**Hand-over after customer visit: locking air clamp**

The customer makes clamping equipment and sells it from a catalogue to builders of car body welding fixtures. They want a pneumatic power clamp with two side arms that presses sheet metal down and stays shut if the air fails. It belongs to size 63, so it needs the push of a 63 mm piston within a tenth. Volume is 3,000 a year.

**Work**
- 420 N m on the arms at 5 bar; supply 6 bar at most.
- Clamped, without air, both arms fitted: hold 1,800 N m.
- Someone must be able to release it by hand without air.
- Opening 135°, with smaller openings to order.
- Each stroke within 1.5 s, with 1.2 kg of tooling on each arm, 120 mm from the shaft.

**Room**
- Clamps stand in rows: cylinder and head no wider than 65 mm.
- Length without arms 400 mm at most; mass 7 kg at most.

**What it must fit**
- Bracket: four M8 screws on 30 × 32 mm and two 8 mm dowels 30 mm apart. The shaft axis lies 60 mm ahead of the dowels and 25 mm above the bracket.
- Some brackets hold the clamp's side, for openings up to 90°: two M10 screws 60 mm apart and two 8 mm dowels.
- Arms: 56 mm apart, on 22 mm shaft squares. The tooling face lies 15 mm off the shaft axis and reaches 144 mm. Holes start 9 mm from the tip at 15 mm pitch, alternately for 6 mm dowels and M8 screws.
- Air: G1/4 ports, 8 mm tube.
- Signals: "open" and "clamped" separately, 24 V DC, one four-pole M12 plug.

**Surroundings and service**
- Dry hall, with weld spatter and dust.
- Cylinder seals must be changeable with the head and arms left on the fixture.

**Their shop**
They forge and machine metal. Any mould must open straight, without slides.

**Design reasoning**

## Why a cylinder alone cannot do it

At 120 mm from the shaft, 420 N m is 3.5 kN on the sheet. A size 63 piston gives about 1.5 kN at 5 bar. A plain lever, or a rack and pinion, would need a radius of 420 / 1.5 = 280 mm, and would let go when the air fails. A toggle multiplies the force near the end of its travel and can lock there.

## The toggle and its lengths

The crank has a radius of 30 mm and the link is 40 mm long. The rod runs 37 mm above the shaft, so its pin can pass over the shaft, which saves length. It travels from 56.5 mm behind the shaft to 30.3 mm ahead, an 87 mm stroke.

When clamped, the link stands square to the rod with a lever of 29.9 mm. It therefore carries 420 / 0.0299 = 14 kN when clamping and 60 kN when holding. The rod pin stops 0.4 mm past dead centre. A holding load then pushes it onto a hardened stop with 60 × 0.4 / 40 = 0.6 kN, and no air is needed.

A 35 mm link would be more compact. Fully open, however, it would lie only 0.4 mm of stroke from being in line with the crank, where the clamp sticks. With 40 mm the distance is 2.9 mm.

The price of a toggle is a short zone of full force. The 420 N m exist only over the last 4.3 mm before dead centre, about 0.9 mm at the tooling. Mid swing has about 45 N m and the open end 24 N m. The tooling needs 2 × 1.2 × 9.81 × 0.12 = 3 N m.

## Keeping the link's thrust off the rod

If the rod guided the toggle, 14 kN would act 124 mm beyond its bush. A 16 mm rod would see over 4,000 MPa. So two 34 mm rollers on the rod pin run under a hardened track, and the rod carries only the piston's force.

Each roller turns on 34 needles with a static rating of about 36 kN, against 30 kN at the holding torque. The pins are hardened 100Cr6. The crank pin's bush, 20 × 15 mm, sees 47 MPa clamping and 200 MPa holding; its rating is 250 MPa. The track is case-hardened 16MnCr5, 7.5 mm thick. Its two rails leave a gap for the switch flag and join in a bridge over the locked position.

## A 63 bore in a narrow body

A round 63 mm bore with 2.5 mm walls makes a body 68 mm wide, which is too much. An oval of 49 × 72 mm has 3,013 mm², 97% of the round area, in a body of 54 mm. It gives 1,506 N at 5 bar and 1,808 N at 6 bar, and it keeps the rod from turning. A slimmer oval of 42 × 83 mm would cut into the corner screws.

The body is an extruded 6063 profile with a broached, hard anodised bore. The end plates and piston are milled from 6061 bar.

## A head that carries 60 kN

Two shells close round the linkage. Each takes 30 kN from the track through a ledge with a 3 mm root radius, beside a 7 mm wall. I estimate 390 MPa in that root at 1,800 N m, still to be tested. 6061-T6 would yield; 7075-T6 forgings yield from about 420 MPa, too close for an estimate, so the stress must be calculated in detail before release. At this volume forging dies are justified, and the fits, pockets, joint faces and mounting faces are then milled.

The shaft is a 42CrMo4 forging with the forked crank in one piece. It runs in two flanged bronze bushes. At 1,800 N m each square sees 900,000 / (0.208 × 22³) = 406 MPa of shear, against about 430 MPa at the usual 750 MPa yield, so a harder temper must be specified. The link is laser cut from C45 plate, milled, hardened and ground. At 1,800 N m its two 2.85 mm fork cheeks see about 500 MPa, so its hardness must be fixed too. Pins, rollers and shaft bushes are turned.

## Arms that customers can move

Each arm and its cap squeeze a shaft square with two M10 screws of class 12.9, so the arm can be set in four positions. At the holding torque the square pries at the cap. I estimate 50 kN in the worse screw, against 56 kN proof load. That holds only with both arms fitted; one arm alone is good for 900 N m. Arms are laser cut from tempered 42CrMo4 plate and milled.

## Opening stop and hand release

The piston meets a polyurethane bumper on a turned nylon buffer. A longer buffer gives a smaller opening, so no other piece changes; only the open switch is reset. At 6 bar the bumper gives about 1 mm (1,690 N on an estimated 1.75 kN/mm), so the arms rest about 4° beyond 135°. If the bumper wears out, the rod end lands on the cylinder's front end after 1.5 mm, before the linkage can straighten.

For release, a plunger in the closing stop pushes the rod end back 12 mm. This tilts the link 17° and lifts the arms about 3°. I expect up to 1 kN on the plunger, so a mallet may be needed.

## Air and signals

Two elbow throttles screw into the left G1/4 ports and set the speed. The spare right ports are plugged. A bought bush and lip seal guide and seal the rod.

Two inductive switches sit on a spring steel strip in a slot between the shells and watch a flag on the rod end. The clamped switch is set to trip 0.2 mm before the stop, which is already past dead centre; its drift with heat must be checked against that margin. Their leads run inside the cartridge to a small potted board and the M12 plug, so none of the clamp's own leads lies in the spatter. The cartridge housing is moulded in glass-filled nylon and shaped to leave a two-part mould without slides.

## Building it and changing a seal

1. Press the bushes into the shells, build the toggle on the bench, lay it in the left shell and close the right one.
2. Screw the front end to the cylinder, slide both over the rod and tap in two 6 mm dowels from the left.
3. Push the piston in from the rear, screw it to the rod and fit the rear plate.
4. Add the cartridge, valves and arms.

Screwing the cylinder to the head from inside would mean opening the head for a seal. With the dowels, the cartridge, rear plate, piston screw and dowels come out and the cylinder slides off. Air at 6 bar puts 1.8 / 2 = 0.9 kN on each dowel.

Spring pins would have to be driven through, which a side bracket over their holes prevents. So the dowels are turned from 42CrMo4 and tapped M4 at both ends, and a screw draws them out on whichever side is free. The rear plate comes off first, and the arms are then held upright: an arm at 135° hides the upper dowel, and with the clamp shut the switch flag keeps the cartridge from tilting out. Each dowel is tight only over 16 mm at its left end. I estimate at most 3 kN to draw it, against 5 kN proof load of an M4 screw of class 8.8. The holes are reamed through the empty shells and the front end together, so these three stay a set.

## Check against the brief

- **Piston size:** met, 97% of a 63 bore.
- **420 N m at 5 bar:** to be tested. Without friction, the geometry gives it over the last 0.9 mm at the tooling, and fixtures must be shimmed to that.
- **1,800 N m without air:** to be tested. Needles, ledge, link fork, shaft squares and arm screws have the least in hand; the pull on the bracket's M8 screws is still to be worked out.
- **Hand release:** to be tested for force when clamped on work.
- **Opening 135°:** met for tooling that stays within the arms' width; fixtures need room for about 4° more. Tooling that bridges or overhangs the arms meets the head from about 100° and needs a longer buffer. Smaller openings: met by the buffer.
- **Stroke time:** about 1.0 s at 85 mm/s, to be tested with tooling.
- **Width 65 mm:** met, 59 mm over the marking caps on the cylinder's flanks.
- **Length 400 mm:** met, 358 mm from rear screw heads to release button.
- **Mass 7 kg:** met by estimate, 5.8 to 6.3 kg; to be weighed.
- **Bracket, side mount, arms, squares, ports and plug:** met in size, with M8 on 30 × 32 mm, M10 at 60 mm and arms 56 mm apart. The side mount serves openings up to 90°, or a side without an arm.
- **Separate signals at 24 V:** met in wiring; the clamped switch's drift with heat is to be tested.
- **Spatter and dust:** to be tested. The shaft exits have O-rings, but the shells meet without a gasket. The arms' black finish suits a dry hall only.
- **Seal change on the fixture:** possible on the bracket's M8 pattern and on a side bracket that covers the dowel holes, since the dowels draw out on the other side. Not shown for rows: drawing a dowel takes over 50 mm beside the head, and the customer must say what is free.
- **Straight-opening moulds:** met.
- **3,000 a year:** forging, extrusion and moulding suit it; the shop's output is to be tested. Extrusion, moulding and laser cutting must be bought in.

design.py (build123d, millimetres) builds the pieces and their assembly, and ends with product, the parts list, where each made piece names the folder of its shop programs. Its other words: bodies: what moves as one, the first standing still; joins: how the copies of a body hold; joints: a tree, each at 0 in the pose drawn; holds_by: the pair that keeps a setting, or hand, or load; flexible: thin and springy; stops: copies that meet at the end of a range; loops: pins that close a linkage; couples: gears, screws, belts and cables; cables: drawn only; order: each copy with the way it comes from, and how far; show: about six seconds of the product at work; stands: false if it is held, hung or bolted down; mounted: what a wall, door or bench holds; part_of: the larger machine; yearly: how many are made in a year; spec: the ratings, loads, sizes and flows of such a product; drives: what moves each axis; tools: tool points with their payload; tolerances: datums, sizes and fits that matter, by piece. Part 1 of 3:

FILE: design.py
"""Pneumatic toggle-lock power clamp, size 63, with two side arms."""
from math import asin, atan2, cos, degrees, pi, radians, sin, sqrt, tan

from build123d import *


# Main sizes. x runs along the shaft, y from the rear plate to the head, z up from the front mounting face.
BODY_W, BODY_H, BODY_L = 54, 100, 135
SHAFT_Y, SHAFT_Z = 255, 25
ROD_OFFSET = 37  # from the shaft up to the piston rod
ROD_Z = SHAFT_Z + ROD_OFFSET
TOP_Z = ROD_Z + BODY_H / 2
LEAD = 0.5  # lead-in chamfer of bores and shaft ends
G14 = 13.157  # ISO 228 G1/4
PITCH = {3: 0.5, 4: 0.7, 4.5: 0.5, 5: 0.8, 6: 1, 8: 1.25, 10: 1.5, G14: 1.337}
TAP_DRILL = {3: 2.5, 4: 3.3, 5: 4.2, 6: 5, 8: 6.8, 10: 8.5, G14: 11.8}
CLEAR = {3: 3.4, 4: 4.5, 5: 5.5, 6: 6.6, 8: 9, 10: 10.5}

# Toggle linkage
CRANK_R, LINK_L = 30, 40  # the link is long enough that, fully open, it stays well out of line with the crank
OVER_CENTRE = 0.4  # the rod pin stops this far past dead centre, so the clamp holds without air
OPENING, POSE = 135, 90
SHUT_ANGLE = degrees(asin((ROD_OFFSET - LINK_L) / CRANK_R))


def crank_pin_at(opening):
    angle = radians(SHUT_ANGLE + opening)
    return CRANK_R * cos(angle), CRANK_R * sin(angle)


def rod_pin_at(opening):
    """How far the rod pin stands ahead of the shaft."""
    ahead, above = crank_pin_at(opening)
    return ahead - sqrt(max(LINK_L**2 - (ROD_OFFSET - above) ** 2, 0))


PIN_SHUT, PIN_DRAWN, PIN_OPEN = round(rod_pin_at(0) + OVER_CENTRE, 2), rod_pin_at(POSE), round(rod_pin_at(OPENING), 2)

# Cylinder body
BORE_W, BORE_H, BORE_LEAD = 49, 72, 0.8  # an oval with 97% of the area of a 63 bore
BODY_R = 0.8
GROOVE_W, GROOVE_FLOOR, GROOVE_DEPTH = 15, 14, 1
CHANNEL_W, CHANNEL_FLOOR, CHANNEL_DEPTH = 24, 14, 8  # channel along the underside
PORT_X, PORT_END, PORT_THREAD, PORT_DEPTH = 17, 22, 12, 14.5  # G1/4 ports to ISO 1179
PORTS = [(x, y) for x in (-PORT_X, PORT_X) for y in (PORT_END, BODY_L - PORT_END)]
DUCT_D, DUCT_TILT, DUCT_START, DUCT_L = 4, 26, 7, 21  # slanted from each port into the end of the bore
DIMPLE_D, DIMPLE_DEPTH = 16, 0.8  # sinks the edges of the rear ducts, which the piston seal passes when it is fitted
BOLT_X, BOLT_Z = 35, 70
BOLTS = [(sx * BOLT_X / 2, sz * BOLT_Z / 2) for sx, sz in ((-1, 1), (1, 1), (1, -1), (-1, -1))]
BOLT_THREAD, BOLT_DEPTH = 11.6, 13.2
TAIL_SCREW_Y, TAIL_THREAD, TAIL_DEPTH = 114.5, 7.8, 9.1

# Rear plate, front end and their seals
PLATE_W, PLATE_T, PLATE_R = 53, 10, 2
SPIGOT_L, SPIGOT_PLAY = 8, 0.1  # play a side
END_CORD, END_GROOVE_W, END_GROOVE_DEPTH, END_GROOVE_AT = 2, 3, 1.55, 4  # depth from the bore
FLANGE_W, FLANGE_H, FLANGE_T, FLANGE_R, LUG_W = 46, 84, 10, 3, 14.3  # the lug closes the rear of the sensor slot
TONGUE_W, TONGUE_H, TONGUE_L, TONGUE_R = 30, 53, 16, 2  # pinned between the shells
CROSS_PIN_D, CROSS_PIN_L, CROSS_PIN_SPACING = 6, 50, 38  # drawn out to either side, they let the cylinder come off the closed head
CROSS_PIN_TIGHT, CROSS_PIN_SLIM, CROSS_PIN_GRIP = CROSS_PIN_D + 0.01, CROSS_PIN_D - 0.02, 16  # tight only at the left end, in shell and tongue
CROSS_PIN_THREAD, CROSS_PIN_DEPTH = 6, 8.5  # M4 at both ends, for the screw that draws them
CROSS_PIN_AT = FLANGE_T + TONGUE_L / 2
ROD_BUSH_D, ROD_BUSH_L = 22, 20  # ISO 2795; pressed to the floor of its seat, it lies flush with the tongue
BUSH_PRESS = 0.05  # of the bronze bushes in their H7 seats
ROD_SEAL_D, ROD_SEAL_L, ROD_SEAL_ROOM, ROD_HOLE = 22, 5, 5.5, 16.5
ROD_SEAL_LIP_D, ROD_SEAL_LIP_T = 20.8, 2  # the seal snaps into its own groove from the piston's side
LUG_THREAD, LUG_DEPTH = 11, 13.5

# Piston, rod and rod end
PISTON_T, PISTON_PLAY, PISTON_EDGE = 14, 0.4, 0.3
SEAL_CORD, SEAL_GROOVE_W, SEAL_GROOVE_DEPTH, SEAL_GROOVE_AT = 3.5, 4.5, 2.9, 4.25  # seal and band stop short of the ducts at both ends
BAND_W, BAND_T, BAND_AT, BAND_PLAY = 4, 1.5, 10, 0.05
ROD_D, ROD_L, ROD_PLAY = 16, 135, 0.08
ROD_SUNK, ROD_THREAD, ROD_DEPTH = 5, 15, 18  # the rod's whole end face, 113 mm2, bears in the piston; tapped M8
STUD_L, RELIEF_D, RELIEF_L = 12, 7.7, 3  # the M10 stud for the rod end
ROD_FLATS, ROD_FLATS_L = 14, 6  # for a spanner
EYE_W, EYE_H, EYE_BACK, EYE_CORNER = 3.9, 30, 36, 7  # the eye carries only the piston's force
BLOCK_W, BLOCK_L, BLOCK_R = 16, 18.5, 1
BLOCK_THREAD, BLOCK_DEPTH, FLAG_THREAD, FLAG_DEPTH = 14.3, 16.6, 6, 7
PISTON_BACK = EYE_BACK + ROD_L - ROD_SUNK + PISTON_T  # from the rod pin to the piston's rear face

# Opening stop
BUMPER_D, BUMPER_T, BUMPER_MOUTH = 31, 8, 20  # 90 Shore A; if it is overrun, the rod end lands on the tongue before the linkage can straighten
BUFFER_D, BUFFER_BORE, BUFFER_FLOOR, BUFFER_SEAT, BUFFER_PLAY = 32, 15, 2.5, 5, 0.3
BUFFER_NECK_D, BUFFER_NECK_L, BARB_D, BARB_L = 18, 3, 19.4, 2  # the bumper snaps over the barb
BUFFER_THREAD, BUFFER_DEPTH = 8.8, 10.3
BUFFER_L = SHAFT_Y + PIN_OPEN - PISTON_BACK - BUMPER_T - (SPIGOT_L - BUFFER_SEAT)  # sets the opening angle

# Link, pins, rollers and track
PIN_D, PIN_PRESS, PIN_PLAY, PIN_LEAD, SIDE_PLAY = 20, 0.04, 0.03, 0.3, 0.1
LINK_T, LINK_R, LINK_WAIST = 15, 14.5, 21
LINK_FORK_W, LINK_FORK_R, LINK_SLOT_W, LINK_SLOT_TO = 9.8, 17.5, EYE_W + 2 * SIDE_PLAY, 21  # narrow between the rollers, and slotted for the rod end
LINK_FLANK_R = ((LINK_L / 2) ** 2 + (LINK_WAIST / 2) ** 2 - LINK_R**2) / (2 * LINK_R - LINK_WAIST)
LINK_BUSH_D = 23  # ISO 3547, 20 x 23 x 15: 47 MPa clamping and 200 MPa holding
PIVOT_BUSH_D = 24
# Each pin grows in steps from left to right, so it presses only in its own seats and stops on a shoulder: left seat, journal, right seat.
ROD_PIN_STEPS, CRANK_PIN_STEPS = (20.5, 21.5, 22), (18, PIN_D - PIN_PLAY, 20.5)
ROLLER_D, ROLLER_W, ROLLER_EDGE, ROLLER_PLAY = 34, 13.8, 0.3, 0.05  # the play is between the track and the floor of the roller way
NEEDLE_ROLLER_D, RACE_PLAY = 2, 0.03  # 34 needles as long as the roller: 36 kN static to ISO 76
RACE_D = PIN_D + 2 * NEEDLE_ROLLER_D + RACE_PLAY
ROLLER_AT = LINK_FORK_W / 2 + SIDE_PLAY
ROD_PIN_L, ROD_PIN_BORE = 2 * (ROLLER_AT + ROLLER_W + SIDE_PLAY), 8
ROLLER_CAP_D, ROLLER_CAP_T, ROLLER_CAP_SHANK = 27, 0.8, 6  # keeps roller and needles on the pin, and takes their thrust
ROLLER_CAP_PRESS = 0.02  # light, since the shank sits under the needles' race
TRACK_W, TRACK_T, TRACK_FROM, TRACK_TO, TRACK_CHAMFER = 39.4, 7.5, -66, 39, 2.8
TRACK_GAP, TRACK_BRIDGE, TRACK_GAP_R = 16, 11, 3  # two rails, with the flag between them, join in a bridge over the locked toggle
TRACK_X, TRACK_SCREW_AT, TRACK_SINK_D, TRACK_TAIL_AT, TRACK_TAIL_SINK_D = 15, 11, 11, -61, 9.4
TRACK_THREAD, TRACK_DEPTH = 4.6, 5.7  # blind where the rollers pass under
SUNK_HEAD_D = 8.96  # ISO 10642 M4

# Crank shaft
SHAFT_L, SQUARE, SQUARE_CORNERS, SHAFT_CHAMFER = 107, 22, 27, 1
SQUARE_PLAY = 0.04
SQUARE_FLATS = SQUARE - SQUARE_PLAY
SQUARE_BAND = 0.015  # plus or minus on each flat of the square and each flank of a seat
JOURNAL_D, JOURNAL_PLAY, HUB_D = 28, 0.04, 28
LEVER_W, LEVER_SLOT_W, LEVER_ROOT_R, LEVER_EYE_R = 24.8, LINK_T + 2 * SIDE_PLAY, 17, 15.5  # a fork round the link
CRANK_PIN_L = LEVER_W - 2 * SIDE_PLAY
BUSH_D, BUSH_L, BUSH_FLANGE_D, BUSH_FLANGE_T, BUSH_AT = 32, 11, 38, 2, 12.5
BUSH_MOUTH = 0.8  # a ball is pushed through to size the bore after pressing
BUSH_SEAT_D, SHAFT_SEAL_D, SHAFT_SEAL_TO, SHAFT_EXIT_D = 38.5, 31.2, 26, 28.5

# Arms: the European 144 mm side arm with 15 mm offset
ARM_W, ARM_T, ARM_L = 20, 28, 144
ARM_OFFSET, ARM_GAP, ARM_HEEL_R = 15, 56, 33
ARM_FIRST_HOLE, ARM_PITCH = 9, 15
ARM_DOWEL_D, ARM_DOWEL_LEAD = 6, 0.3  # 6 H7 for the tooling's ISO 2338 dowels
ARM_HOLE_D, ARM_SINK_D = 9.5, 11  # for the tooling's M8 screws
ARM_HOLES = [ARM_L - ARM_FIRST_HOLE - k * ARM_PITCH for k in range(4)]
ARM_HUB, ARM_ROOT_R, SPLIT_GAP, SEAT_R = 50, 3, 1, 1
CAP_T, CAP_SCREWS, ARM_THREAD, ARM_DEPTH = 23, 35, 14, 16.5
ARM_SCREW, ARM_SCREW_L = 10, 35  # they hold the cap down while the square pries at it

# Head shells, 7075 forgings that are solution treated, quenched and aged to T6: sizes from the shaft axis (ahead, above), depths from the parting face
HEAD_BASE, HEAD_TOP, HEAD_END, HEAD_BACK = BODY_L - SHAFT_Y, TOP_Z - SHAFT_Z, 62, 76
STEP_FROM, STEP_TO, BACK_TO, PAD_TO = -18, 3, 25, -65
NOSE_TOP = 61.5  # the back falls to this at the head's end
SHELL_T, PAD_T, SHELL_EDGE_R, SHELL_DRAFT = 25.5, BODY_W / 2, 3, 3
LOCK_PAD = [(-21, -21, 20), (15, -21, 20), (46, 25, 10), (46, 59, 5), (22, 68, 5), (-4, 68, 5), (-21, 10, 20)]  # thickens the wall from the shaft to the track
SLOT_W, SLOT_TO, SLOT_FLOOR = 14.4, -29.5, 48
EDGE_STOCK, FACE_STOCK, PARTING_STOCK = 3, 1.5, 1  # of the forging
CAVITY_DEPTH, CAVITY_DRAFT, CAVITY_R = 13.5, 5, 2.5
CAVITY = [(-99, 54.5, 6), (-99, 12, 6), (-76, 12, 8), (-61, -3, 6), (-27, -3, 6), (-9, -20, 18), (48.5, -22, 19), (48.5, 54.5, 6)]
TRACK_FLOOR, LEDGE_R = 20, 3  # the ledge over the track carries 30 kN at the holding torque, so its root is rounded
TRACK_FACE = ROD_OFFSET + ROLLER_D / 2
TRACK_SINK_AT = HEAD_BACK - 1  # the countersink has its full size here, under the drafted back
SHELL_SCREWS = [(-92, -15), (-35, -15), (52, -15.5), (53, 55), (-23, 77)]
SHELL_SINK_D, SHELL_SCREW_SEAT, SHELL_THREAD, SHELL_DEPTH = 11, 18.5, 13.5, 16.5
DOWELS, DOWEL_D, DOWEL_L, DOWEL_DEPTH = [(55, 10), (-108, -16)], 6, 20, 11
DOWEL_SLOT_L, DOWEL_SLOT_W = 7, 6.02  # in the right shell the rear dowel enters a slot that points at the front one, and only sets the angle
DOWEL_LINE = degrees(atan2(DOWELS[0][1] - DOWELS[1][1], DOWELS[0][0] - DOWELS[1][0]))
CROSS_PINS = [(HEAD_BASE + CROSS_PIN_AT, ROD_OFFSET + s * CROSS_PIN_SPACING / 2) for s in (-1, 1)]
FRONT_X, FRONT_SCREWS, FRONT_DOWEL = 15, (-81, -49), -60  # front mounting: four M8 on 30 x 32 and two 8 H7
FRONT_THREAD, FRONT_DEPTH, SIDE_THREAD, SIDE_DEPTH = 14, 17, 11.5, 13.8  # all blind
# Side mounting, M10 and 8 H7, serves a side without an arm, or openings to 90 degrees
SIDE_SCREWS, SIDE_DOWELS = [(-85, 62), (-85, 2)], [(-75, 76), (-70, 1)]
MOUNT_DOWEL_D, MOUNT_DOWEL_DEPTH = 8, 9

# Closing stop and release plunger
STOP_FACE = 48
STOP_D, STOP_L, STOP_HEAD, STOP_NECK_D, STOP_WALL, STOP_PLAY = 18, 20, 3, 12, 9, 0.05  # a spool; the head's end wall lies in its neck
EYE_NOSE = STOP_FACE - PIN_SHUT
COLLAR_D, COLLAR_T, STEM_D = 9.6, 2, 8
PLUNGER_PLAY, PLUNGER_TRAVEL = 0.1, 12  # it tilts the link 17 degrees back from dead centre, which lifts the arms off the work
BUTTON_D, BUTTON_T, BUTTON_SEAT, BUTTON_R = 14, 7, 4.5, 2
BUTTON_AT = STOP_L + PLUNGER_TRAVEL
PLUNGER_CORD, PLUNGER_GROOVE_D, PLUNGER_GROOVE_W, PLUNGER_GROOVE_AT = 1, 6.4, 1.5, 17  # the ring stays in the stop's bore over the whole travel

# Pockets milled from the parting face: from, to, bottom, top, corner radius, depth
STRIP_SEAT, STRIP_SEAT_FROM, STRIP_SEAT_TO = 68, 3.5, 9  # the tip of the carrier strip springs up against this ceiling
STOP_SEAT, STOP_SIDES = STOP_FACE + STOP_HEAD, (ROD_OFFSET - STOP_D / 2 - 4.5, ROD_OFFSET + STOP_D / 2 + 4.5)
POCKETS = {
    "flange": (HEAD_BASE - 12, HEAD_BASE + FLANGE_T + 0.3, ROD_OFFSET - FLANGE_H / 2 - 0.3, ROD_OFFSET + FLANGE_H / 2 + 0.3, 5.5, FLANGE_W / 2 + 0.3),
    "upper screw head": (HEAD_BASE - 12, HEAD_BASE + 20, ROD_OFFSET + 28, ROD_OFFSET + FLANGE_H / 2 + 0.3, 5.5, FLANGE_W / 2 + 0.3),
    "lower screw head": (HEAD_BASE - 12, HEAD_BASE + 20, ROD_OFFSET - FLANGE_H / 2 - 0.3, ROD_OFFSET - 28, 5.5, FLANGE_W / 2 + 0.3),
    "tongue": (HEAD_BASE - 12, HEAD_BASE + 27.5, ROD_OFFSET - 31, ROD_OFFSET + 31, 5.5, TONGUE_W / 2 + 0.05),
    "sensor slot": (HEAD_BASE - 12, SLOT_TO, SLOT_FLOOR, HEAD_TOP + 7, 5.5, SLOT_W / 2),
    "roller way": (PIN_OPEN - ROLLER_D / 2 - 2, PIN_SHUT + ROLLER_D / 2 + 0.5, TRACK_FACE - ROLLER_D - ROLLER_PLAY, TRACK_FACE + 0.3, ROLLER_D / 2, TRACK_FLOOR),
    "track": (TRACK_FROM - 4.5, TRACK_TO + 4.5, TRACK_FACE - LEDGE_R - 0.5, TRACK_FACE + TRACK_T, 4.5, TRACK_FLOOR),
    "switch tunnel": (SLOT_TO - 6, STRIP_SEAT_FROM, TRACK_FACE + 4, STRIP_SEAT + 2.5, 3.4, SLOT_W / 2),
    "strip seat": (STRIP_SEAT_FROM - 4, STRIP_SEAT_TO + 4, TRACK_FACE + 4, STRIP_SEAT, 3.4, SLOT_W / 2),
    "inner stop seat": (STOP_SEAT - 10, STOP_SEAT, *STOP_SIDES, 4.5, STOP_D / 2 + LEDGE_R),
    "outer stop seat": (STOP_SEAT + STOP_WALL, STOP_SEAT + STOP_WALL + 10, *STOP_SIDES, 4.5, STOP_D / 2 + LEDGE_R),
}
ROUNDED_POCKETS = ("track", "inner stop seat", "outer stop seat")  # in the path of the toggle's force; their floors have the ledge's radius

# Sensor cartridge: sizes from its main screw, on the valve face
SENSOR_Y = BODY_L + FLANGE_T / 2
CASE_LEFT, CASE_RIGHT, CASE_FRONT, CASE_BACK = -23, 8.4, -5, 12.4
CASE_H, CASE_WALL, CASE_DRAFT = 25, 2, 1
PLINTH_RIGHT, PLINTH_H, NECK_H = 24, 10, 21.5
DECK_T = 3  # under the M12 plug
SCREW_NOTCH_W, CASE_SEAT = 9.6, 20.6
TAIL_W, TAIL_NOSE, TAIL_H, TAIL_SEAT, TAIL_SINK_D = 13.8, -32.4, 5.8, 4.5, 11
SLOT_END, SLOT_SEAL_T, SLOT_SEAL_SQUEEZE, SLOT_SEAL_H = SHAFT_Y + SLOT_TO - SENSOR_Y, 1.2, 0.2, 7  # a rubber frame round the rail seals the slot
RAIL_W, RAIL_END, RAIL_TOP = 12.6, SLOT_END - 1, -2.5
RAIL_FROM, RAIL_BOTTOM = CASE_BACK - CASE_WALL + 0.4, STRIP_SEAT - HEAD_TOP
HUMP_END, HUMP_H = 28, 9  # the leads' way from the rail up to the board
WINDOW_AT, WINDOW_L, WINDOW_W, WINDOW_T, WINDOW_R = (-13.6, 7.8), 13, 5, 1, 0.8
LEDS = [(WINDOW_AT[0] + k * 4, WINDOW_AT[1]) for k in (-1, 0, 1)]  # power, open, clamped
BOARD_AT, BOARD_L, BOARD_W, BOARD_T, BOARD_PARTS_H, BOARD_SCREW = (-12.7, 3.7, 15), 15, 12.4, 1, 1.3, (-17, 0.7)
SOCKETS = {"supply": (-9.6, 0.8), "open": (-16.3, 6.6), "shut": (-9.1, 6.6)}  # under the board
SOCKET_W, SOCKET_H, SOCKET_FLOOR, MATED_H, PLUG_GRIP = 2.9, 4.25, 1.3, 6.3, 0.06  # JST SH, 1 mm pitch
POST_D, POST_HOLE, POST_HOLE_DEPTH, TAPPING_CLEAR = 4.4, 1.7, 7, 2.4  # for 2.2 tapping screws
PLUG_AT, PLUG_W, PLUG_L, PLUG_H = (17.1, 3.9), 13.8, 17.6, 15
PLUG_SCREW, PLUG_THREAD, PLUG_PILOT, PLUG_PILOT_D = -3.6, 8.5, 2.8, 6.8  # the supply connector passes the pilot's hole
STRIP_W, STRIP_T, STRIP_FROM, STRIP_SCREWS = 13, 0.8, 11, [(2.8, 15), (2.8, 80.2)]
STRIP_TO = SHAFT_Y + STRIP_SEAT_TO - SENSOR_Y
STRIP_BEND_AT, STRIP_SET = 87, 2.5  # bent up so many degrees more than it sits, the strip presses its tip on its seat with 5 N
SWITCH_W, SWITCH_L, SWITCH_FACE, LEAD_D = 8, 20, 4, 1.8
SWITCH_THREADS, SWITCH_GAP = (4, 11), 1  # the threads from the sensing face towards the lead
FLAG_T, FLAG_W, FLAG_R, FLAG_TAB = 1, 13, 1, 7  # it is fitted through the sensor slot
FLAG_REAR, FLAG_FOOT, FLAG_SCREW_AT, FLAG_SCREWS = 1 - EYE_BACK, -18.5, -23, 6.4  # from the rod pin; the rod end meets the tongue before the flag can
FLAG_H = BODY_H / 2 + RAIL_BOTTOM - STRIP_T - SWITCH_W - SWITCH_GAP - EYE_H / 2
SWITCH_OPEN = round(SHAFT_Y + PIN_OPEN + FLAG_REAR + FLAG_TAB / 2 - SENSOR_Y)
SWITCH_SHUT = round(SHAFT_Y + PIN_SHUT + FLAG_REAR + FLAG_TAB - OVER_CENTRE / 2 - SENSOR_Y, 1)  # the flag covers half its face only past dead centre
# With a buffer to suit, the open switch slides along its slot for 135 to 90 degrees, and is turned round for 75 to 45.
# The clamped switch is set at the final test, within 2 mm either way.
STRIP_SLOTS = [(SWITCH_OPEN + SWITCH_THREADS[0], 64.5), (SWITCH_SHUT - SWITCH_THREADS[1] - 2, SWITCH_SHUT - SWITCH_THREADS[0] + 2)]
GROMMETS = [(-2, 74.9), (-2, 79.9)]  # in notches open to the edge, so the leads go in with their plugs on

# Throttle valves, type plate and side caps
VALVE_D, VALVE_FOOT, VALVE_TOP, VALVE_AXIS, VALVE_REACH, VALVE_FLATS, VALVE_CORE = 16.6, 9.8, 30, 18.6, 30.3, 14.4, 11
VALVE_GATE_D, VALVE_GATE_H, VALVE_SINK_R = 2, 0.4, 2  # the moulding's gate mark, and a dimple where its two barrels meet
VALVE_SINK = (10.5, -4.9, VALVE_AXIS + 8.4)
SLEEVE_D, SLEEVE_IN, SLEEVE_OUT, TUBE_D, NEEDLE_D, NUT_AT = 11.5, 7, 3.2, 8, 4.5, 31
LABEL_W, LABEL_L, LABEL_Y = 30, 52, 68
SIDE_CAP_L, SIDE_CAP_W, SIDE_CAP_T, SIDE_CAP_Y, SIDE_CAP_DROP = 20, 8, 2.5, 117.5, 4.5  # on the cylinder's flanks, beyond the sweep of the arms


def outline(corners):
    """A sketch through the corners (x, y, radius), anticlockwise."""
    with BuildSketch() as shape:
        Polygon(*[c[:2] for c in corners], align=None)
        for x, y, radius in corners:
            if radius:
                fillet(shape.vertices().sort_by_distance((x, y, 0))[0], radius)
    return shape.sketch


def box_corners(x0, x1, y0, y1, radius=0):
    return [(x0, y0, radius), (x1, y0, radius), (x1, y1, radius), (x0, y1, radius)]


def centred(width, height, radius=0):
    return box_corners(-width / 2, width / 2, -height / 2, height / 2, radius)


def oval(inset=0):
    """The section of the bore, made smaller all round."""
    with BuildSketch() as shape:
        SlotOverall(BORE_H - 2 * inset, BORE_W - 2 * inset, rotation=90)
    return shape.sketch


def oval_band(outer, inner, width):
    """A ring between two insets from the bore, centred on z = 0."""
    with BuildPart() as band:
        extrude(oval(outer), width / 2, both=True)
        extrude(oval(inner), width / 2, both=True, mode=Mode.SUBTRACT)
    return band.part


def turned(*profile):
    """A solid of revolution about z through (diameter, z)."""
    with BuildPart() as solid:
        with BuildSketch(Plane.XZ):
            Polygon(*[(d / 2, z) for d, z in profile], align=None)
        revolve(axis=Axis.Z)
    return solid.part


def hole(*steps, lead=LEAD):
    """The room of a stepped hole (diameter, depth) below z = 0, with a chamfered mouth."""
    mouth = steps[0][0] + 2 * lead
    profile, top = [(0, 0), (mouth, 0)] if lead else [(0, 0)], lead
    for diameter, depth in steps:
        profile += [(diameter, -top), (diameter, -depth)]
        top = depth
    return turned(*profile, (0, -top))


def tapped(size, thread, depth):
    return hole((size, thread), (TAP_DRILL[size], depth), lead=0.3)


def sleeve(bore, outside, length, lead=0.3):
    return turned((bore + 2 * lead, 0), (outside - 2 * lead, 0), (outside, lead), (outside, length - lead), (outside - 2 * lead, length),
                  (bore + 2 * lead, length), (bore, length - lead), (bore, lead))


def pin_profile(diameter, length, lead=LEAD):
    return [(diameter - 2 * lead, 0), (diameter, lead), (diameter, length - lead), (diameter - 2 * lead, length)]


def facing(point, normal):
    return Plane(origin=point, z_dir=normal).location


# The cylinder's pieces are drawn with z along the rod and y towards the valve face.

BODY_SECTION = [
    (-BODY_W / 2, -BODY_H / 2, BODY_R), (-CHANNEL_W / 2, -BODY_H / 2, 1), (-CHANNEL_FLOOR / 2, CHANNEL_DEPTH - BODY_H / 2, 3),
    (CHANNEL_FLOOR / 2, CHANNEL_DEPTH - BODY_H / 2, 3), (CHANNEL_W / 2, -BODY_H / 2, 1), (BODY_W / 2, -BODY_H / 2, BODY_R),
    (BODY_W / 2, BODY_H / 2, BODY_R), (GROOVE_W / 2, BODY_H / 2, 0.4), (GROOVE_FLOOR / 2, BODY_H / 2 - GROOVE_DEPTH, 0.4),
    (-GROOVE_FLOOR / 2, BODY_H / 2 - GROOVE_DEPTH, 0.4), (-GROOVE_W / 2, BODY_H / 2, 0.4), (-BODY_W / 2, BODY_H / 2, BODY_R)]
DUCTS = [((x, BODY_H / 2 - DUCT_START, z), (0, -cos(radians(DUCT_TILT)), sin(radians(DUCT_TILT)) * (1 if z > BODY_L / 2 else -1))) for x, z in PORTS]
BORE_FLAT, MOUTH_ANGLE = (BORE_H - BORE_W) / 2, asin(2 * PORT_X / BORE_W)
MOUTH_AT = PORT_END - (BODY_H / 2 - DUCT_START - BORE_FLAT - BORE_W / 2 * cos(MOUTH_ANGLE)) * tan(radians(DUCT_TILT))
DIMPLE_R = (BORE_W - DIMPLE_D) / 2 + DIMPLE_DEPTH
DIMPLES = [(s * DIMPLE_R * sin(MOUTH_ANGLE), BORE_FLAT + DIMPLE_R * cos(MOUTH_ANGLE), MOUTH_AT) for s in (-1, 1)]


def make_cylinder_body():
    with BuildPart() as body:
        extrude(outline(BODY_SECTION), BODY_L)
        extrude(oval(), BODY_L, mode=Mode.SUBTRACT)
        chamfer([e for f in body.faces().filter_by(Plane.XY) for e in f.inner_wires()[0].edges()], BORE_LEAD)
        with Locations(*[facing((x, y, z), (0, 0, out)) for x, y in BOLTS for z, out in ((0, -1), (BODY_L, 1))]):
            add(tapped(6, BOLT_THREAD, BOLT_DEPTH), mode=Mode.SUBTRACT)
        with Locations(*[facing((x, BODY_H / 2, z), (0, 1, 0)) for x, z in PORTS]):
            add(tapped(G14, PORT_THREAD, PORT_DEPTH), mode=Mode.SUBTRACT)
        with Locations(*[facing(start, way) for start, way in DUCTS]):
            Cylinder(DUCT_D / 2, DUCT_L, align=(Align.CENTER, Align.CENTER, Align.MIN), mode=Mode.SUBTRACT)
        with Locations(*DIMPLES):
            Sphere(DIMPLE_D / 2, mode=Mode.SUBTRACT)
        with Locations(facing((0, BODY_H / 2 - GROOVE_DEPTH, TAIL_SCREW_Y), (0, 1, 0))):
            add(tapped(5, TAIL_THREAD, TAIL_DEPTH), mode=Mode.SUBTRACT)
    return body.part


def spigot():
    """The oval plug of either cylinder end, with its seal groove."""
    with BuildPart() as plug:
        extrude(oval(SPIGOT_PLAY), SPIGOT_L)
        chamfer(plug.edges().group_by(Axis.Z)[-1], LEAD)
        with Locations((0, 0, END_GROOVE_AT)):
            add(oval_band(-1, END_GROOVE_DEPTH, END_GROOVE_W), mode=Mode.SUBTRACT)
    return plug.part


def make_rear_plate():
    with BuildPart() as plate:
        extrude(outline(centred(PLATE_W, BODY_H, PLATE_R)), -PLATE_T)
        chamfer(plate.edges().group_by(Axis.Z)[0], LEAD)
        add(spigot())
        with Locations((0, 0, SPIGOT_L)):
            add(hole((BUFFER_D, BUFFER_SEAT)), mode=Mode.SUBTRACT)
        with Locations((0, 0, SPIGOT_L - BUFFER_SEAT)):
            add(tapped(5, BUFFER_THREAD, BUFFER_DEPTH), mode=Mode.SUBTRACT)
        with Locations(*BOLTS):
            add(hole((CLEAR[6], PLATE_T), lead=0), mode=Mode.SUBTRACT)
    return plate.part


FLANGE = [*centred(FLANGE_W, FLANGE_H, FLANGE_R)[:2], (FLANGE_W / 2, FLANGE_H / 2, 0), (LUG_W / 2, FLANGE_H / 2, 0), (LUG_W / 2, BODY_H / 2, 0),
          (-LUG_W / 2, BODY_H / 2, 0), (-LUG_W / 2, FLANGE_H / 2, 0), (-FLANGE_W / 2, FLANGE_H / 2, 0)]


def make_front_end():
    with BuildPart() as end:
        extrude(outline(FLANGE), FLANGE_T)
        extrude(outline(centred(TONGUE_W, TONGUE_H, TONGUE_R)), FLANGE_T + TONGUE_L)
        chamfer(end.edges().group_by(Axis.Z)[-1], LEAD)
        add(spigot(), rotation=(0, 180, 0))
        with Locations((0, 0, FLANGE_T + TONGUE_L)):
            add(hole((ROD_BUSH_D, ROD_BUSH_L), (ROD_HOLE, FLANGE_T + TONGUE_L + SPIGOT_L)), mode=Mode.SUBTRACT)
        with Locations(facing((0, 0, -SPIGOT_L), (0, 0, -1))):
            add(hole((ROD_SEAL_LIP_D, ROD_SEAL_LIP_T), (ROD_SEAL_D, ROD_SEAL_LIP_T + ROD_SEAL_ROOM)), mode=Mode.SUBTRACT)
        with Locations(*[(x, y, FLANGE_T) for x, y in BOLTS]):
            add(hole((CLEAR[6], FLANGE_T), lead=0), mode=Mode.SUBTRACT)
        with Locations(*[facing((TONGUE_W / 2, s * CROSS_PIN_SPACING / 2, CROSS_PIN_AT), (1, 0, 0)) for s in (-1, 1)]):
            add(hole((CROSS_PIN_D, TONGUE_W)), mode=Mode.SUBTRACT)
        with Locations(facing((0, BODY_H / 2, FLANGE_T / 2), (0, 1, 0))):
            add(tapped(5, LUG_THREAD, LUG_DEPTH), mode=Mode.SUBTRACT)
    return end.part


def make_piston():
    with BuildPart() as piston:
        extrude(oval(PISTON_PLAY), PISTON_T)
        chamfer(piston.edges().group_by(Axis.Z)[0] + piston.edges().group_by(Axis.Z)[-1], PISTON_EDGE)
        with Locations((0, 0, SEAL_GROOVE_AT)):
            add(oval_band(-1, SEAL_GROOVE_DEPTH, SEAL_GROOVE_W), mode=Mode.SUBTRACT)
        with Locations((0, 0, BAND_AT)):
            add(oval_band(-1, BAND_T + BAND_PLAY, BAND_W), mode=Mode.SUBTRACT)
        with Locations((0, 0, PISTON_T)):
            add(hole((ROD_D, ROD_SUNK), (CLEAR[8], PISTON_T)), mode=Mode.SUBTRACT)
    return piston.part


def make_oval_seal(cord, depth):
    """A round cord that lies on the floor of a groove, so deep under the bore."""
    with BuildPart() as seal:
        with BuildSketch(Plane.XZ):
            with Locations((BORE_W / 2 - depth + cord / 2, 0)):
                Circle(cord / 2)
        sweep(path=oval(depth - cord / 2).wire())
    return seal.part


def make_guide_band():
    with BuildPart() as band:
        add(oval_band(BAND_PLAY, BAND_T + BAND_PLAY, BAND_W - 0.1))
        with Locations((BORE_W / 2, 0)):
            Box(4 * BAND_T, 1, 2 * BAND_W, mode=Mode.SUBTRACT)
    return band.part


ROD_REAR = [(ROD_D - 1, 0), (ROD_D - ROD_PLAY, 1.5)]
ROD_FRONT = [(ROD_D - ROD_PLAY, ROD_L - LEAD), (ROD_D - 1, ROD_L), (RELIEF_D, ROD_L), (RELIEF_D, ROD_L + RELIEF_L), (10, ROD_L + RELIEF_L), (10, ROD_L + STUD_L - 1), (8, ROD_L + STUD_L)]


def make_piston_rod():
    with BuildPart() as rod:
        add(turned((0, 0), *ROD_REAR, *ROD_FRONT, (0, ROD_L + STUD_L)))
        with Locations(facing((0, 0, 0), (0, 0, -1))):
            add(tapped(8, ROD_THREAD, ROD_DEPTH), mode=Mode.SUBTRACT)
        with Locations((0, 0, ROD_L)), PolarLocations(ROD_FLATS / 2, 2):
            Box(ROD_D, ROD_D, 2 * ROD_FLATS_L, align=(Align.MIN, Align.CENTER, Align.CENTER), mode=Mode.SUBTRACT)
    return rod.part


def make_rod_seal():
    """A U-cup whose lips flare towards the piston."""
    return turned((ROD_D - 0.7, 0), (ROD_D + 1.4, 0), (ROD_D + 3, 2.5), (ROD_SEAL_D - 1.4, 0), (ROD_SEAL_D + 0.6, 0), (ROD_SEAL_D, ROD_SEAL_L), (ROD_D, ROD_SEAL_L))


def make_rod_bush():
    return sleeve(ROD_D, ROD_BUSH_D + BUSH_PRESS, ROD_BUSH_L, LEAD)


BARB_AT, BUFFER_OUT = BUFFER_L + BUFFER_NECK_L, BUFFER_D - BUFFER_PLAY
BUFFER_PROFILE = [(BUFFER_OUT - 2 * LEAD, 0), (BUFFER_OUT, LEAD), (BUFFER_OUT, BUFFER_L), (BUFFER_NECK_D, BUFFER_L), (BUFFER_NECK_D, BARB_AT), (BARB_D, BARB_AT),
                  (BARB_D, BARB_AT + 0.5), (BUFFER_NECK_D - 0.4, BARB_AT + BARB_L)]


def make_buffer():
    """A spacer on the rear plate that carries the bumper; the piston's screw head enters it."""
    with BuildPart() as buffer:
        add(turned((0, 0), *BUFFER_PROFILE, (0, BARB_AT + BARB_L)))
        with Locations((0, 0, BARB_AT + BARB_L)):
            add(hole((BUFFER_BORE, BARB_AT + BARB_L - BUFFER_FLOOR), (CLEAR[5], BARB_AT + BARB_L), lead=0.3), mode=Mode.SUBTRACT)
    return buffer.part


def make_bumper():
    """An elastic ring that stops the piston at the end of the opening stroke."""
    return turned((BUFFER_NECK_D + 2 * LEAD, 0), (BUMPER_D, 0), (BUMPER_D - 0.3, BUMPER_T - LEAD), (BUMPER_D - 0.3 - 2 * LEAD, BUMPER_T), (BUMPER_MOUTH + 0.2, BUMPER_T),
                  (BUMPER_MOUTH, BUFFER_NECK_L), (BUFFER_NECK_D, BUFFER_NECK_L), (BUFFER_NECK_D, LEAD))


def make_closing_stop():
    """The rod end meets its face at z = 0; its bore guides the plunger."""
    with BuildPart() as stop:
        add(make_pin(STOP_D, STOP_L))
        with Locations((0, 0, STOP_HEAD)):
            add(make_ring(STOP_NECK_D - STOP_PLAY, 2 * STOP_D, STOP_WALL + STOP_PLAY), mode=Mode.SUBTRACT)
        with Locations(facing((0, 0, 0), (0, 0, -1))):
            add(hole((COLLAR_D + 0.2, COLLAR_T), lead=0), mode=Mode.SUBTRACT)
        with Locations(facing((0, 0, COLLAR_T), (0, 0, -1))):
            add(hole((STEM_D, STOP_L)), mode=Mode.SUBTRACT)
    return stop.part


STEM = STEM_D - PLUNGER_PLAY
PLUNGER_PROFILE = [(COLLAR_D - 2 * LEAD, 0), (COLLAR_D, LEAD), (COLLAR_D, COLLAR_T), (STEM, COLLAR_T), (STEM, BUTTON_AT + BUTTON_SEAT - LEAD), (STEM - 2 * LEAD, BUTTON_AT + BUTTON_SEAT)]


def make_release_plunger():
    with BuildPart() as plunger:
        add(turned((0, 0), *PLUNGER_PROFILE, (0, BUTTON_AT + BUTTON_SEAT)))
        with Locations((0, 0, PLUNGER_GROOVE_AT - PLUNGER_GROOVE_W / 2)):
            add(make_ring(PLUNGER_GROOVE_D, BUTTON_D, PLUNGER_GROOVE_W), mode=Mode.SUBTRACT)
    return plunger.part


def make_release_button():
    """Pressed home on the plunger; under the mallet it ends on the closing stop."""
    with BuildPart() as button:
        Cylinder(BUTTON_D / 2, BUTTON_T, align=(Align.CENTER, Align.CENTER, Align.MIN))
        fillet(button.edges().group_by(Axis.Z)[-1], BUTTON_R)
        with Locations(facing((0, 0, 0), (0, 0, -1))):
            add(hole((STEM - PIN_PRESS, BUTTON_SEAT), lead=PIN_LEAD), mode=Mode.SUBTRACT)
    return button.part


# The head's pieces are drawn with z along the shaft, x ahead and y towards the valve face.

DIE_PARTING = Plane.XY.offset(-PARTING_STOCK)


def forging_skin():
    """The outside of the right shell as forged, with stock on its flat faces."""
    rear, top, bottom = HEAD_BASE - EDGE_STOCK, HEAD_TOP + EDGE_STOCK, -SHAFT_Z - EDGE_STOCK
    brow = STEP_FROM - EDGE_STOCK * (STEP_TO - STEP_FROM) / (HEAD_TOP - HEAD_BACK)
    rim = outline([(rear, bottom, 6), (HEAD_END, bottom, 12), (HEAD_END, NOSE_TOP, 8), (BACK_TO, HEAD_BACK, 8), (STEP_TO, HEAD_BACK, 8), (brow, top, 6), (rear, top, 6)])
    pad = outline(box_corners(rear - 0.5, PAD_TO + 1.5, bottom - 0.5, top + 0.5, 4))
    with BuildPart() as forging:
        extrude(DIE_PARTING * rim, PARTING_STOCK + SHELL_T, taper=SHELL_DRAFT)
        fillet(forging.edges().group_by(Axis.Z)[-1], SHELL_EDGE_R)
        extrude(DIE_PARTING * pad, PARTING_STOCK + PAD_T + FACE_STOCK, taper=SHELL_DRAFT)
        extrude(Plane.XY.offset(SHELL_T) * outline(LOCK_PAD), PAD_T + FACE_STOCK - SHELL_T, taper=5 * SHELL_DRAFT)
        fillet(forging.edges().group_by(Axis.Z)[-1], FACE_STOCK - 0.1)
    return forging.part


def forging_room():
    """The hollow for the linkage."""
    with BuildPart() as room:
        extrude(DIE_PARTING * outline(CAVITY), PARTING_STOCK + CAVITY_DEPTH, taper=CAVITY_DRAFT)
        fillet(room.edges().group_by(Axis.Z)[-1], CAVITY_R)
    return room.part


def pocket(name):
    *sides, depth = POCKETS[name]
    with BuildPart() as room:
        extrude(outline(box_corners(*sides)), depth)
        if name in ROUNDED_POCKETS:
            fillet(room.edges().group_by(Axis.Z)[-1], LEDGE_R)
    return room.part


def shell(dowels):
    """What both shells share, with reamed holes for these dowels."""
    flange_seat = BUSH_AT + BUSH_FLANGE_T
    with BuildPart() as half:
        add(forging_skin())
        add(forging_room(), mode=Mode.SUBTRACT)
        extrude(outline(box_corners(HEAD_BASE, HEAD_END + 1, -SHAFT_Z, HEAD_TOP)), PAD_T, mode=Mode.INTERSECT)
        for name in POCKETS:
            add(pocket(name), mode=Mode.SUBTRACT)
        Cylinder(BUSH_SEAT_D / 2, flange_seat, align=(Align.CENTER, Align.CENTER, Align.MIN), mode=Mode.SUBTRACT)
        with Locations(facing((0, 0, flange_seat), (0, 0, -1))):
            add(hole((BUSH_D, BUSH_L - BUSH_FLANGE_T + 0.1), (SHAFT_SEAL_D, SHAFT_SEAL_TO - flange_seat), (SHAFT_EXIT_D, PAD_T)), mode=Mode.SUBTRACT)
        with Locations(facing((STOP_SEAT + STOP_WALL / 2, ROD_OFFSET, 0), (1, 0, 0))):
            Cylinder(STOP_NECK_D / 2, STOP_WALL + 2, mode=Mode.SUBTRACT)
        with Locations(*[(*at, PAD_T) for at in CROSS_PINS]):
            add(hole((CROSS_PIN_D, PAD_T)), mode=Mode.SUBTRACT)
        with Locations(*[facing((*at, 0), (0, 0, -1)) for at in dowels]):
            add(hole((DOWEL_D, DOWEL_DEPTH), (DOWEL_D - 0.2, DOWEL_DEPTH + 1)), mode=Mode.SUBTRACT)
        with Locations(facing((TRACK_SCREW_AT, TRACK_SINK_AT + 1, TRACK_X), (0, 1, 0))):
            add(hole((CLEAR[4], HEAD_BACK - TRACK_FACE), lead=(TRACK_SINK_D - CLEAR[4]) / 2 + 1), mode=Mode.SUBTRACT)
        with Locations(facing((TRACK_TAIL_AT, HEAD_TOP, TRACK_X), (0, 1, 0))):
            add(hole((CLEAR[4], HEAD_TOP - TRACK_FACE - TRACK_T + 1), lead=(TRACK_TAIL_SINK_D - CLEAR[4]) / 2), mode=Mode.SUBTRACT)
        with Locations(*[facing((x, -SHAFT_Z, FRONT_X), (0, -1, 0)) for x in FRONT_SCREWS]):
            add(tapped(8, FRONT_THREAD, FRONT_DEPTH), mode=Mode.SUBTRACT)
        with Locations(*[(*at, PAD_T) for at in SIDE_SCREWS]):
            add(tapped(10, SIDE_THREAD, SIDE_DEPTH), mode=Mode.SUBTRACT)
        with Locations(facing((FRONT_DOWEL, -SHAFT_Z, FRONT_X), (0, -1, 0)), *[(*at, PAD_T) for at in SIDE_DOWELS]):
            add(hole((MOUNT_DOWEL_D, MOUNT_DOWEL_DEPTH), (MOUNT_DOWEL_D - 0.2, MOUNT_DOWEL_DEPTH + 1)), mode=Mode.SUBTRACT)
    return half.part


def dowel_slot():
    with BuildSketch() as slot:
        with Locations(DOWELS[1]):
            SlotOverall(DOWEL_SLOT_L, DOWEL_SLOT_W, rotation=DOWEL_LINE)
    return slot.sketch


def make_right_shell():
    with BuildPart() as right:
        add(shell(DOWELS[:1]))
        extrude(dowel_slot(), DOWEL_DEPTH, mode=Mode.SUBTRACT)
        chamfer(right.edges(Select.LAST).group_by(Axis.Z)[0], LEAD)
        with Locations(*[(*at, PAD_T) for at in SHELL_SCREWS]):
            CounterBoreHole(CLEAR[6] / 2, SHELL_SINK_D / 2, PAD_T - SHELL_SCREW_SEAT)
    return right.part


def make_left_shell():
    with BuildPart() as left:
        add(shell(DOWELS))
        mirror(about=Plane.XY, mode=Mode.REPLACE)
        with Locations(*SHELL_SCREWS):
            add(tapped(6, SHELL_THREAD, SHELL_DEPTH), mode=Mode.SUBTRACT)
    return left.part


def lever_outline(stock=0):
    lean, large, small = asin((LEVER_ROOT_R - LEVER_EYE_R) / CRANK_R), LEVER_ROOT_R + stock, LEVER_EYE_R + stock
    root, eye = (large * sin(lean), large * cos(lean)), (CRANK_R + small * sin(lean), small * cos(lean))
    with BuildSketch() as lever:
        with BuildLine():
            Line(eye, root)
            ThreePointArc(root, (-large, 0), (root[0], -root[1]))
            Line((root[0], -root[1]), (eye[0], -eye[1]))
            ThreePointArc((eye[0], -eye[1]), (CRANK_R + small, 0), eye)
        make_face()
    return lever.sketch


def shaft_profile(stock=0):
    """One half of the shaft, from its end to the lever."""
    journal = JOURNAL_D - JOURNAL_PLAY + 2 * stock
    return [(SQUARE_CORNERS - 6 * SHAFT_CHAMFER, SHAFT_L / 2), (SQUARE_CORNERS, SHAFT_L / 2 - SHAFT_CHAMFER), (SQUARE_CORNERS, ARM_GAP / 2),
            (journal, ARM_GAP / 2 - (journal - SQUARE_CORNERS)), (journal, LEVER_W / 2)]


def pin_seats(steps, width):
    """The tight holes for a stepped pin in the two cheeks of a fork."""
    return hole((steps[2] - PIN_PRESS, width / 2), (steps[0] - PIN_PRESS, width), lead=PIN_LEAD)


def make_crank_shaft():
    half = shaft_profile()
    with BuildPart() as crank:
        add(turned((0, SHAFT_L / 2), *half, *[(d, -z) for d, z in reversed(half)], (0, -SHAFT_L / 2)))
        extrude(lever_outline(), LEVER_W / 2, both=True)
        with Locations((0, 0, -LEVER_SLOT_W / 2)):
            add(make_ring(HUB_D, 2 * (CRANK_R + LEVER_ROOT_R), LEVER_SLOT_W), mode=Mode.SUBTRACT)
        with Locations((CRANK_R, 0, LEVER_W / 2)):
            add(pin_seats(CRANK_PIN_STEPS, LEVER_W), mode=Mode.SUBTRACT)
        for side in (-1, 1):
            with BuildSketch(Plane.XY.offset(side * ARM_GAP / 2)):
                Circle(JOURNAL_D / 2 + 1)
                Rectangle(SQUARE_FLATS, SQUARE_FLATS, rotation=-SHUT_ANGLE, mode=Mode.SUBTRACT)
            extrude(amount=side * SHAFT_L / 2, mode=Mode.SUBTRACT)
    return crank.part


EYE = [(-EYE_BACK, -EYE_H / 2, 0), (EYE_NOSE, -EYE_H / 2, EYE_CORNER), (EYE_NOSE, EYE_H / 2, EYE_CORNER), (-EYE_BACK, EYE_H / 2, 0)]


def make_rod_end():
    shoulder = BLOCK_L - EYE_BACK
    with BuildPart() as end:
        extrude(outline(EYE), BLOCK_W / 2, both=True)
        with BuildSketch(Plane.XZ):
            add(outline(box_corners(shoulder, 2 * EYE_NOSE, EYE_W / 2, BLOCK_W, BLOCK_R)))
            add(outline(box_corners(shoulder, 2 * EYE_NOSE, -BLOCK_W, -EYE_W / 2, BLOCK_R)))
        extrude(amount=EYE_H, both=True, mode=Mode.SUBTRACT)
        with Locations((0, 0, EYE_W / 2)):
            add(hole((PIVOT_BUSH_D, EYE_W), lead=PIN_LEAD), mode=Mode.SUBTRACT)
        with Locations(facing((-EYE_BACK, 0, 0), (-1, 0, 0))):
            add(tapped(10, BLOCK_THREAD, BLOCK_DEPTH), mode=Mode.SUBTRACT)
        with Locations(*[facing((FLAG_SCREW_AT, EYE_H / 2, s * FLAG_SCREWS / 2), (0, 1, 0)) for s in (-1, 1)]):
            add(tapped(3, FLAG_THREAD, FLAG_DEPTH), mode=Mode.SUBTRACT)
    return end.part


def link_outline():
    """Two eyes and a waist that clears the hub of the crank."""
    reach = LINK_R / (LINK_R + LINK_FLANK_R)
    x, y = LINK_L / 2 * reach, (LINK_WAIST / 2 + LINK_FLANK_R) * reach
    with BuildSketch() as shape:
        with BuildLine():
            ThreePointArc((x, y), (-LINK_R, 0), (x, -y))
            ThreePointArc((x, -y), (LINK_L / 2, -LINK_WAIST / 2), (LINK_L - x, -y))
            ThreePointArc((LINK_L - x, -y), (LINK_L + LINK_R, 0), (LINK_L - x, y))
            ThreePointArc((LINK_L - x, y), (LINK_L / 2, LINK_WAIST / 2), (x, y))
        make_face()
    return shape.sketch

def make_link():
    """The forked end, for the rod pin, lies at the origin."""
    with BuildPart() as link:
        extrude(link_outline(), LINK_T / 2, both=True)
        with Locations(*[(0, 0, s * (LINK_FORK_W + LINK_T) / 2) for s in (-1, 1)]):
            Cylinder(LINK_FORK_R, LINK_T, mode=Mode.SUBTRACT)
        Box(2 * LINK_SLOT_TO, 2 * LINK_FORK_R, LINK_SLOT_W, mode=Mode.SUBTRACT)
        with Locations((0, 0, LINK_FORK_W / 2)):
            add(pin_seats(ROD_PIN_STEPS, LINK_FORK_W), mode=Mode.SUBTRACT)
        with Locations((LINK_L, 0, LINK_T / 2)):
            add(hole((LINK_BUSH_D, LINK_T)), mode=Mode.SUBTRACT)
    return link.part


def make_pin(diameter, length):
    return turned((0, 0), *pin_profile(diameter, length), (0, length))


def stepped(steps, slot, width):
    """The profile of a pin across a fork; a short cone leads into each seat."""
    left, journal, right = steps
    return [(left - 0.5, -width / 2), (left, LEAD - width / 2), (left, -slot / 2), (journal, -slot / 2), (journal, slot / 2), (right, slot / 2 + LEAD), (right, width / 2)]


ROD_PIN_PROFILE = [(PIN_D - 2 * LEAD, -ROD_PIN_L / 2), (PIN_D, LEAD - ROD_PIN_L / 2), *stepped(ROD_PIN_STEPS, LINK_SLOT_W, LINK_FORK_W), (PIN_D, LINK_FORK_W / 2),
                   (PIN_D, ROD_PIN_L / 2 - LEAD), (PIN_D - 2 * LEAD, ROD_PIN_L / 2)]
CRANK_PIN_PROFILE = stepped(CRANK_PIN_STEPS, LEVER_SLOT_W, CRANK_PIN_L)


def make_rod_pin():
    """Its two ends are the inner races of the rollers."""
    with BuildPart() as pin:
        add(turned((0, -ROD_PIN_L / 2), *ROD_PIN_PROFILE, (0, ROD_PIN_L / 2)))
        with Locations(*[facing((0, 0, s * ROD_PIN_L / 2), (0, 0, s)) for s in (-1, 1)]):
            add(hole((ROD_PIN_BORE, ROD_PIN_L / 2)), mode=Mode.SUBTRACT)
    return pin.part


def make_crank_pin():
    return turned((0, -CRANK_PIN_L / 2), *CRANK_PIN_PROFILE, (0, CRANK_PIN_L / 2))


CROSS_PIN_PROFILE = [(CROSS_PIN_TIGHT - 2 * PIN_LEAD, 0), (CROSS_PIN_TIGHT, PIN_LEAD), (CROSS_PIN_TIGHT, CROSS_PIN_GRIP), (CROSS_PIN_SLIM, CROSS_PIN_GRIP),
                     (CROSS_PIN_SLIM, CROSS_PIN_L - PIN_LEAD), (CROSS_PIN_SLIM - 2 * PIN_LEAD, CROSS_PIN_L)]


def make_cross_dowel():
    """Its left end lies at the origin."""
    with BuildPart() as dowel:
        add(turned((0, 0), *CROSS_PIN_PROFILE, (0, CROSS_PIN_L)))
        with Locations(*[facing((0, 0, z), (0, 0, out)) for z, out in ((0, -1), (CROSS_PIN_L, 1))]):
            add(tapped(4, CROSS_PIN_THREAD, CROSS_PIN_DEPTH), mode=Mode.SUBTRACT)
    return dowel.part


PIVOT_BUSH_BORE = ROD_PIN_STEPS[1] + PIN_PLAY + BUSH_PRESS  # it closes by the press fit


def make_pivot_bush():
    return sleeve(PIVOT_BUSH_BORE, PIVOT_BUSH_D + BUSH_PRESS, EYE_W, PIN_LEAD)


def make_roller():
    return sleeve(RACE_D, ROLLER_D, ROLLER_W, ROLLER_EDGE)


CAP_SHANK_D = ROD_PIN_BORE + ROLLER_CAP_PRESS
ROLLER_CAP_PROFILE = [(CAP_SHANK_D - 2 * LEAD, -ROLLER_CAP_SHANK), (CAP_SHANK_D, LEAD - ROLLER_CAP_SHANK), (CAP_SHANK_D, 0), (ROLLER_CAP_D, 0), (ROLLER_CAP_D, ROLLER_CAP_T)]


def make_roller_cap():
    return turned((0, -ROLLER_CAP_SHANK), *ROLLER_CAP_PROFILE, (0, ROLLER_CAP_T))


def make_shaft_bush():
    outside = BUSH_D + BUSH_PRESS
    with BuildPart() as bush:
        add(turned((0, 0), (BUSH_FLANGE_D, 0), (BUSH_FLANGE_D, BUSH_FLANGE_T), (outside, BUSH_FLANGE_T), (outside, BUSH_L - LEAD), (outside - 2 * LEAD, BUSH_L), (0, BUSH_L)))
        with Locations(facing((0, 0, 0), (0, 0, -1))):
            add(hole((JOURNAL_D, BUSH_L), lead=BUSH_MOUTH), mode=Mode.SUBTRACT)
    return bush.part


TRACK = [(-TRACK_W / 2, TRACK_FROM, 0), (-TRACK_GAP / 2, TRACK_FROM, 0), (-TRACK_GAP / 2, TRACK_BRIDGE, TRACK_GAP_R), (TRACK_GAP / 2, TRACK_BRIDGE, TRACK_GAP_R),
         (TRACK_GAP / 2, TRACK_FROM, 0), (TRACK_W / 2, TRACK_FROM, 0), (TRACK_W / 2, TRACK_TO, 0), (-TRACK_W / 2, TRACK_TO, 0)]


def make_track():
    """Drawn as it lies in the head, across both shells; the rollers run under z = 0."""
    with BuildPart() as track:
        extrude(outline(TRACK), TRACK_T)
        long_edges = track.edges().group_by(Axis.Z)[-1].filter_by(Axis.Y).sort_by(Axis.X)
        chamfer([long_edges[0], long_edges[-1]], TRACK_CHAMFER)
        with Locations(*[(s * TRACK_X, TRACK_SCREW_AT, TRACK_T) for s in (-1, 1)]):
            add(tapped(4, TRACK_THREAD, TRACK_DEPTH), mode=Mode.SUBTRACT)
        with Locations(*[(s * TRACK_X, TRACK_TAIL_AT, TRACK_T) for s in (-1, 1)]):
            add(hole((4, TRACK_T), lead=0.3), mode=Mode.SUBTRACT)
    return track.part


def make_flag():
    """A Z of sheet steel on the rod end; x is measured from the rod pin."""
    riser, inner, outer = FLAG_REAR + FLAG_TAB, FLAG_R, FLAG_R + FLAG_T
    with BuildPart() as flag:
        extrude(outline([(FLAG_FOOT, 0, 0), (FLAG_FOOT, FLAG_T, 0), (riser, FLAG_T, inner), (riser, FLAG_H, outer), (FLAG_REAR, FLAG_H, 0),
                         (FLAG_REAR, FLAG_H - FLAG_T, 0), (riser - FLAG_T, FLAG_H - FLAG_T, inner), (riser - FLAG_T, 0, outer)]), FLAG_W / 2, both=True)
        with Locations(*[facing((FLAG_SCREW_AT, FLAG_T, s * FLAG_SCREWS / 2), (0, 1, 0)) for s in (-1, 1)]):
            Hole(CLEAR[3] / 2)
    return flag.part


SEAT = centred(SQUARE_FLATS, SQUARE, SEAT_R)  # the floors of arm and cap bear on the square


def arm_corners(stock=0):
    face, back, split = stock - ARM_OFFSET, -ARM_OFFSET - ARM_T, stock - SPLIT_GAP / 2
    return [(back, -ARM_HUB / 2, ARM_HEEL_R), (split, -ARM_HUB / 2, 0), (split, ARM_HUB / 2 + stock, 0), (face, ARM_HUB / 2 + stock, ARM_ROOT_R), (face, ARM_L, 0), (back, ARM_L, 0)]


def make_arm():
    back = -ARM_OFFSET - ARM_T
    with BuildPart() as arm:
        extrude(outline(arm_corners()), ARM_W / 2, both=True)
        extrude(outline(SEAT), ARM_W, both=True, mode=Mode.SUBTRACT)
        with Locations(*[facing((back, y, 0), (-1, 0, 0)) for y in ARM_HOLES[0::2]]):
            add(hole((ARM_DOWEL_D, ARM_T), lead=ARM_DOWEL_LEAD), mode=Mode.SUBTRACT)
        with Locations(*[facing((back, y, 0), (-1, 0, 0)) for y in ARM_HOLES[1::2]]):
            CounterSinkHole(ARM_HOLE_D / 2, ARM_SINK_D / 2, counter_sink_angle=90)
        with Locations(*[facing((-SPLIT_GAP / 2, s * CAP_SCREWS / 2, 0), (1, 0, 0)) for s in (-1, 1)]):
            add(tapped(ARM_SCREW, ARM_THREAD, ARM_DEPTH), mode=Mode.SUBTRACT)
    return arm.part


def make_arm_cap():
    """The gap to the arm stays open, so the screws squeeze the square."""
    with BuildPart() as cap:
        extrude(outline(box_corners(SPLIT_GAP / 2, SPLIT_GAP / 2 + CAP_T, -ARM_HUB / 2, ARM_HUB / 2)), ARM_W / 2, both=True)
        extrude(outline(SEAT), ARM_W, both=True, mode=Mode.SUBTRACT)
        with Locations(*[facing((SPLIT_GAP / 2, s * CAP_SCREWS / 2, 0), (-1, 0, 0)) for s in (-1, 1)]):
            Hole(CLEAR[ARM_SCREW] / 2)
    return cap.part


# The sensor cartridge's pieces are drawn as they stand on the valve face.

SLOPE = tan(radians(CASE_DRAFT))
TAIL_SCREW = (0, TAIL_SCREW_Y - SENSOR_Y)


def rail(section, side):
    """What a section across the rail (half width, z) and its side view (y, z, radius) have in common."""
    with BuildPart() as solid:
        with BuildSketch(Plane.XZ):
            Polygon(*section, *[(-x, z) for x, z in reversed(section)], align=None)
        extrude(amount=2 * RAIL_END, both=True)
        with BuildSketch(Plane.YZ):
            add(outline(side))
        extrude(amount=RAIL_W, both=True, mode=Mode.INTERSECT)
    return solid.part


RAIL_SECTION = [(RAIL_W / 2 - abs(z) * SLOPE, z) for z in (RAIL_BOTTOM - 1, 0, HUMP_H + 1)]


def screw_notch(grow=0):
    return outline([(-SCREW_NOTCH_W / 2 - grow, 2 * CASE_FRONT, 0), (SCREW_NOTCH_W / 2 + grow, 2 * CASE_FRONT, 0),
                    (SCREW_NOTCH_W / 2 + grow, SCREW_NOTCH_W / 2 + grow, 4 + grow), (-SCREW_NOTCH_W / 2 - grow, SCREW_NOTCH_W / 2 + grow, 4 + grow)])
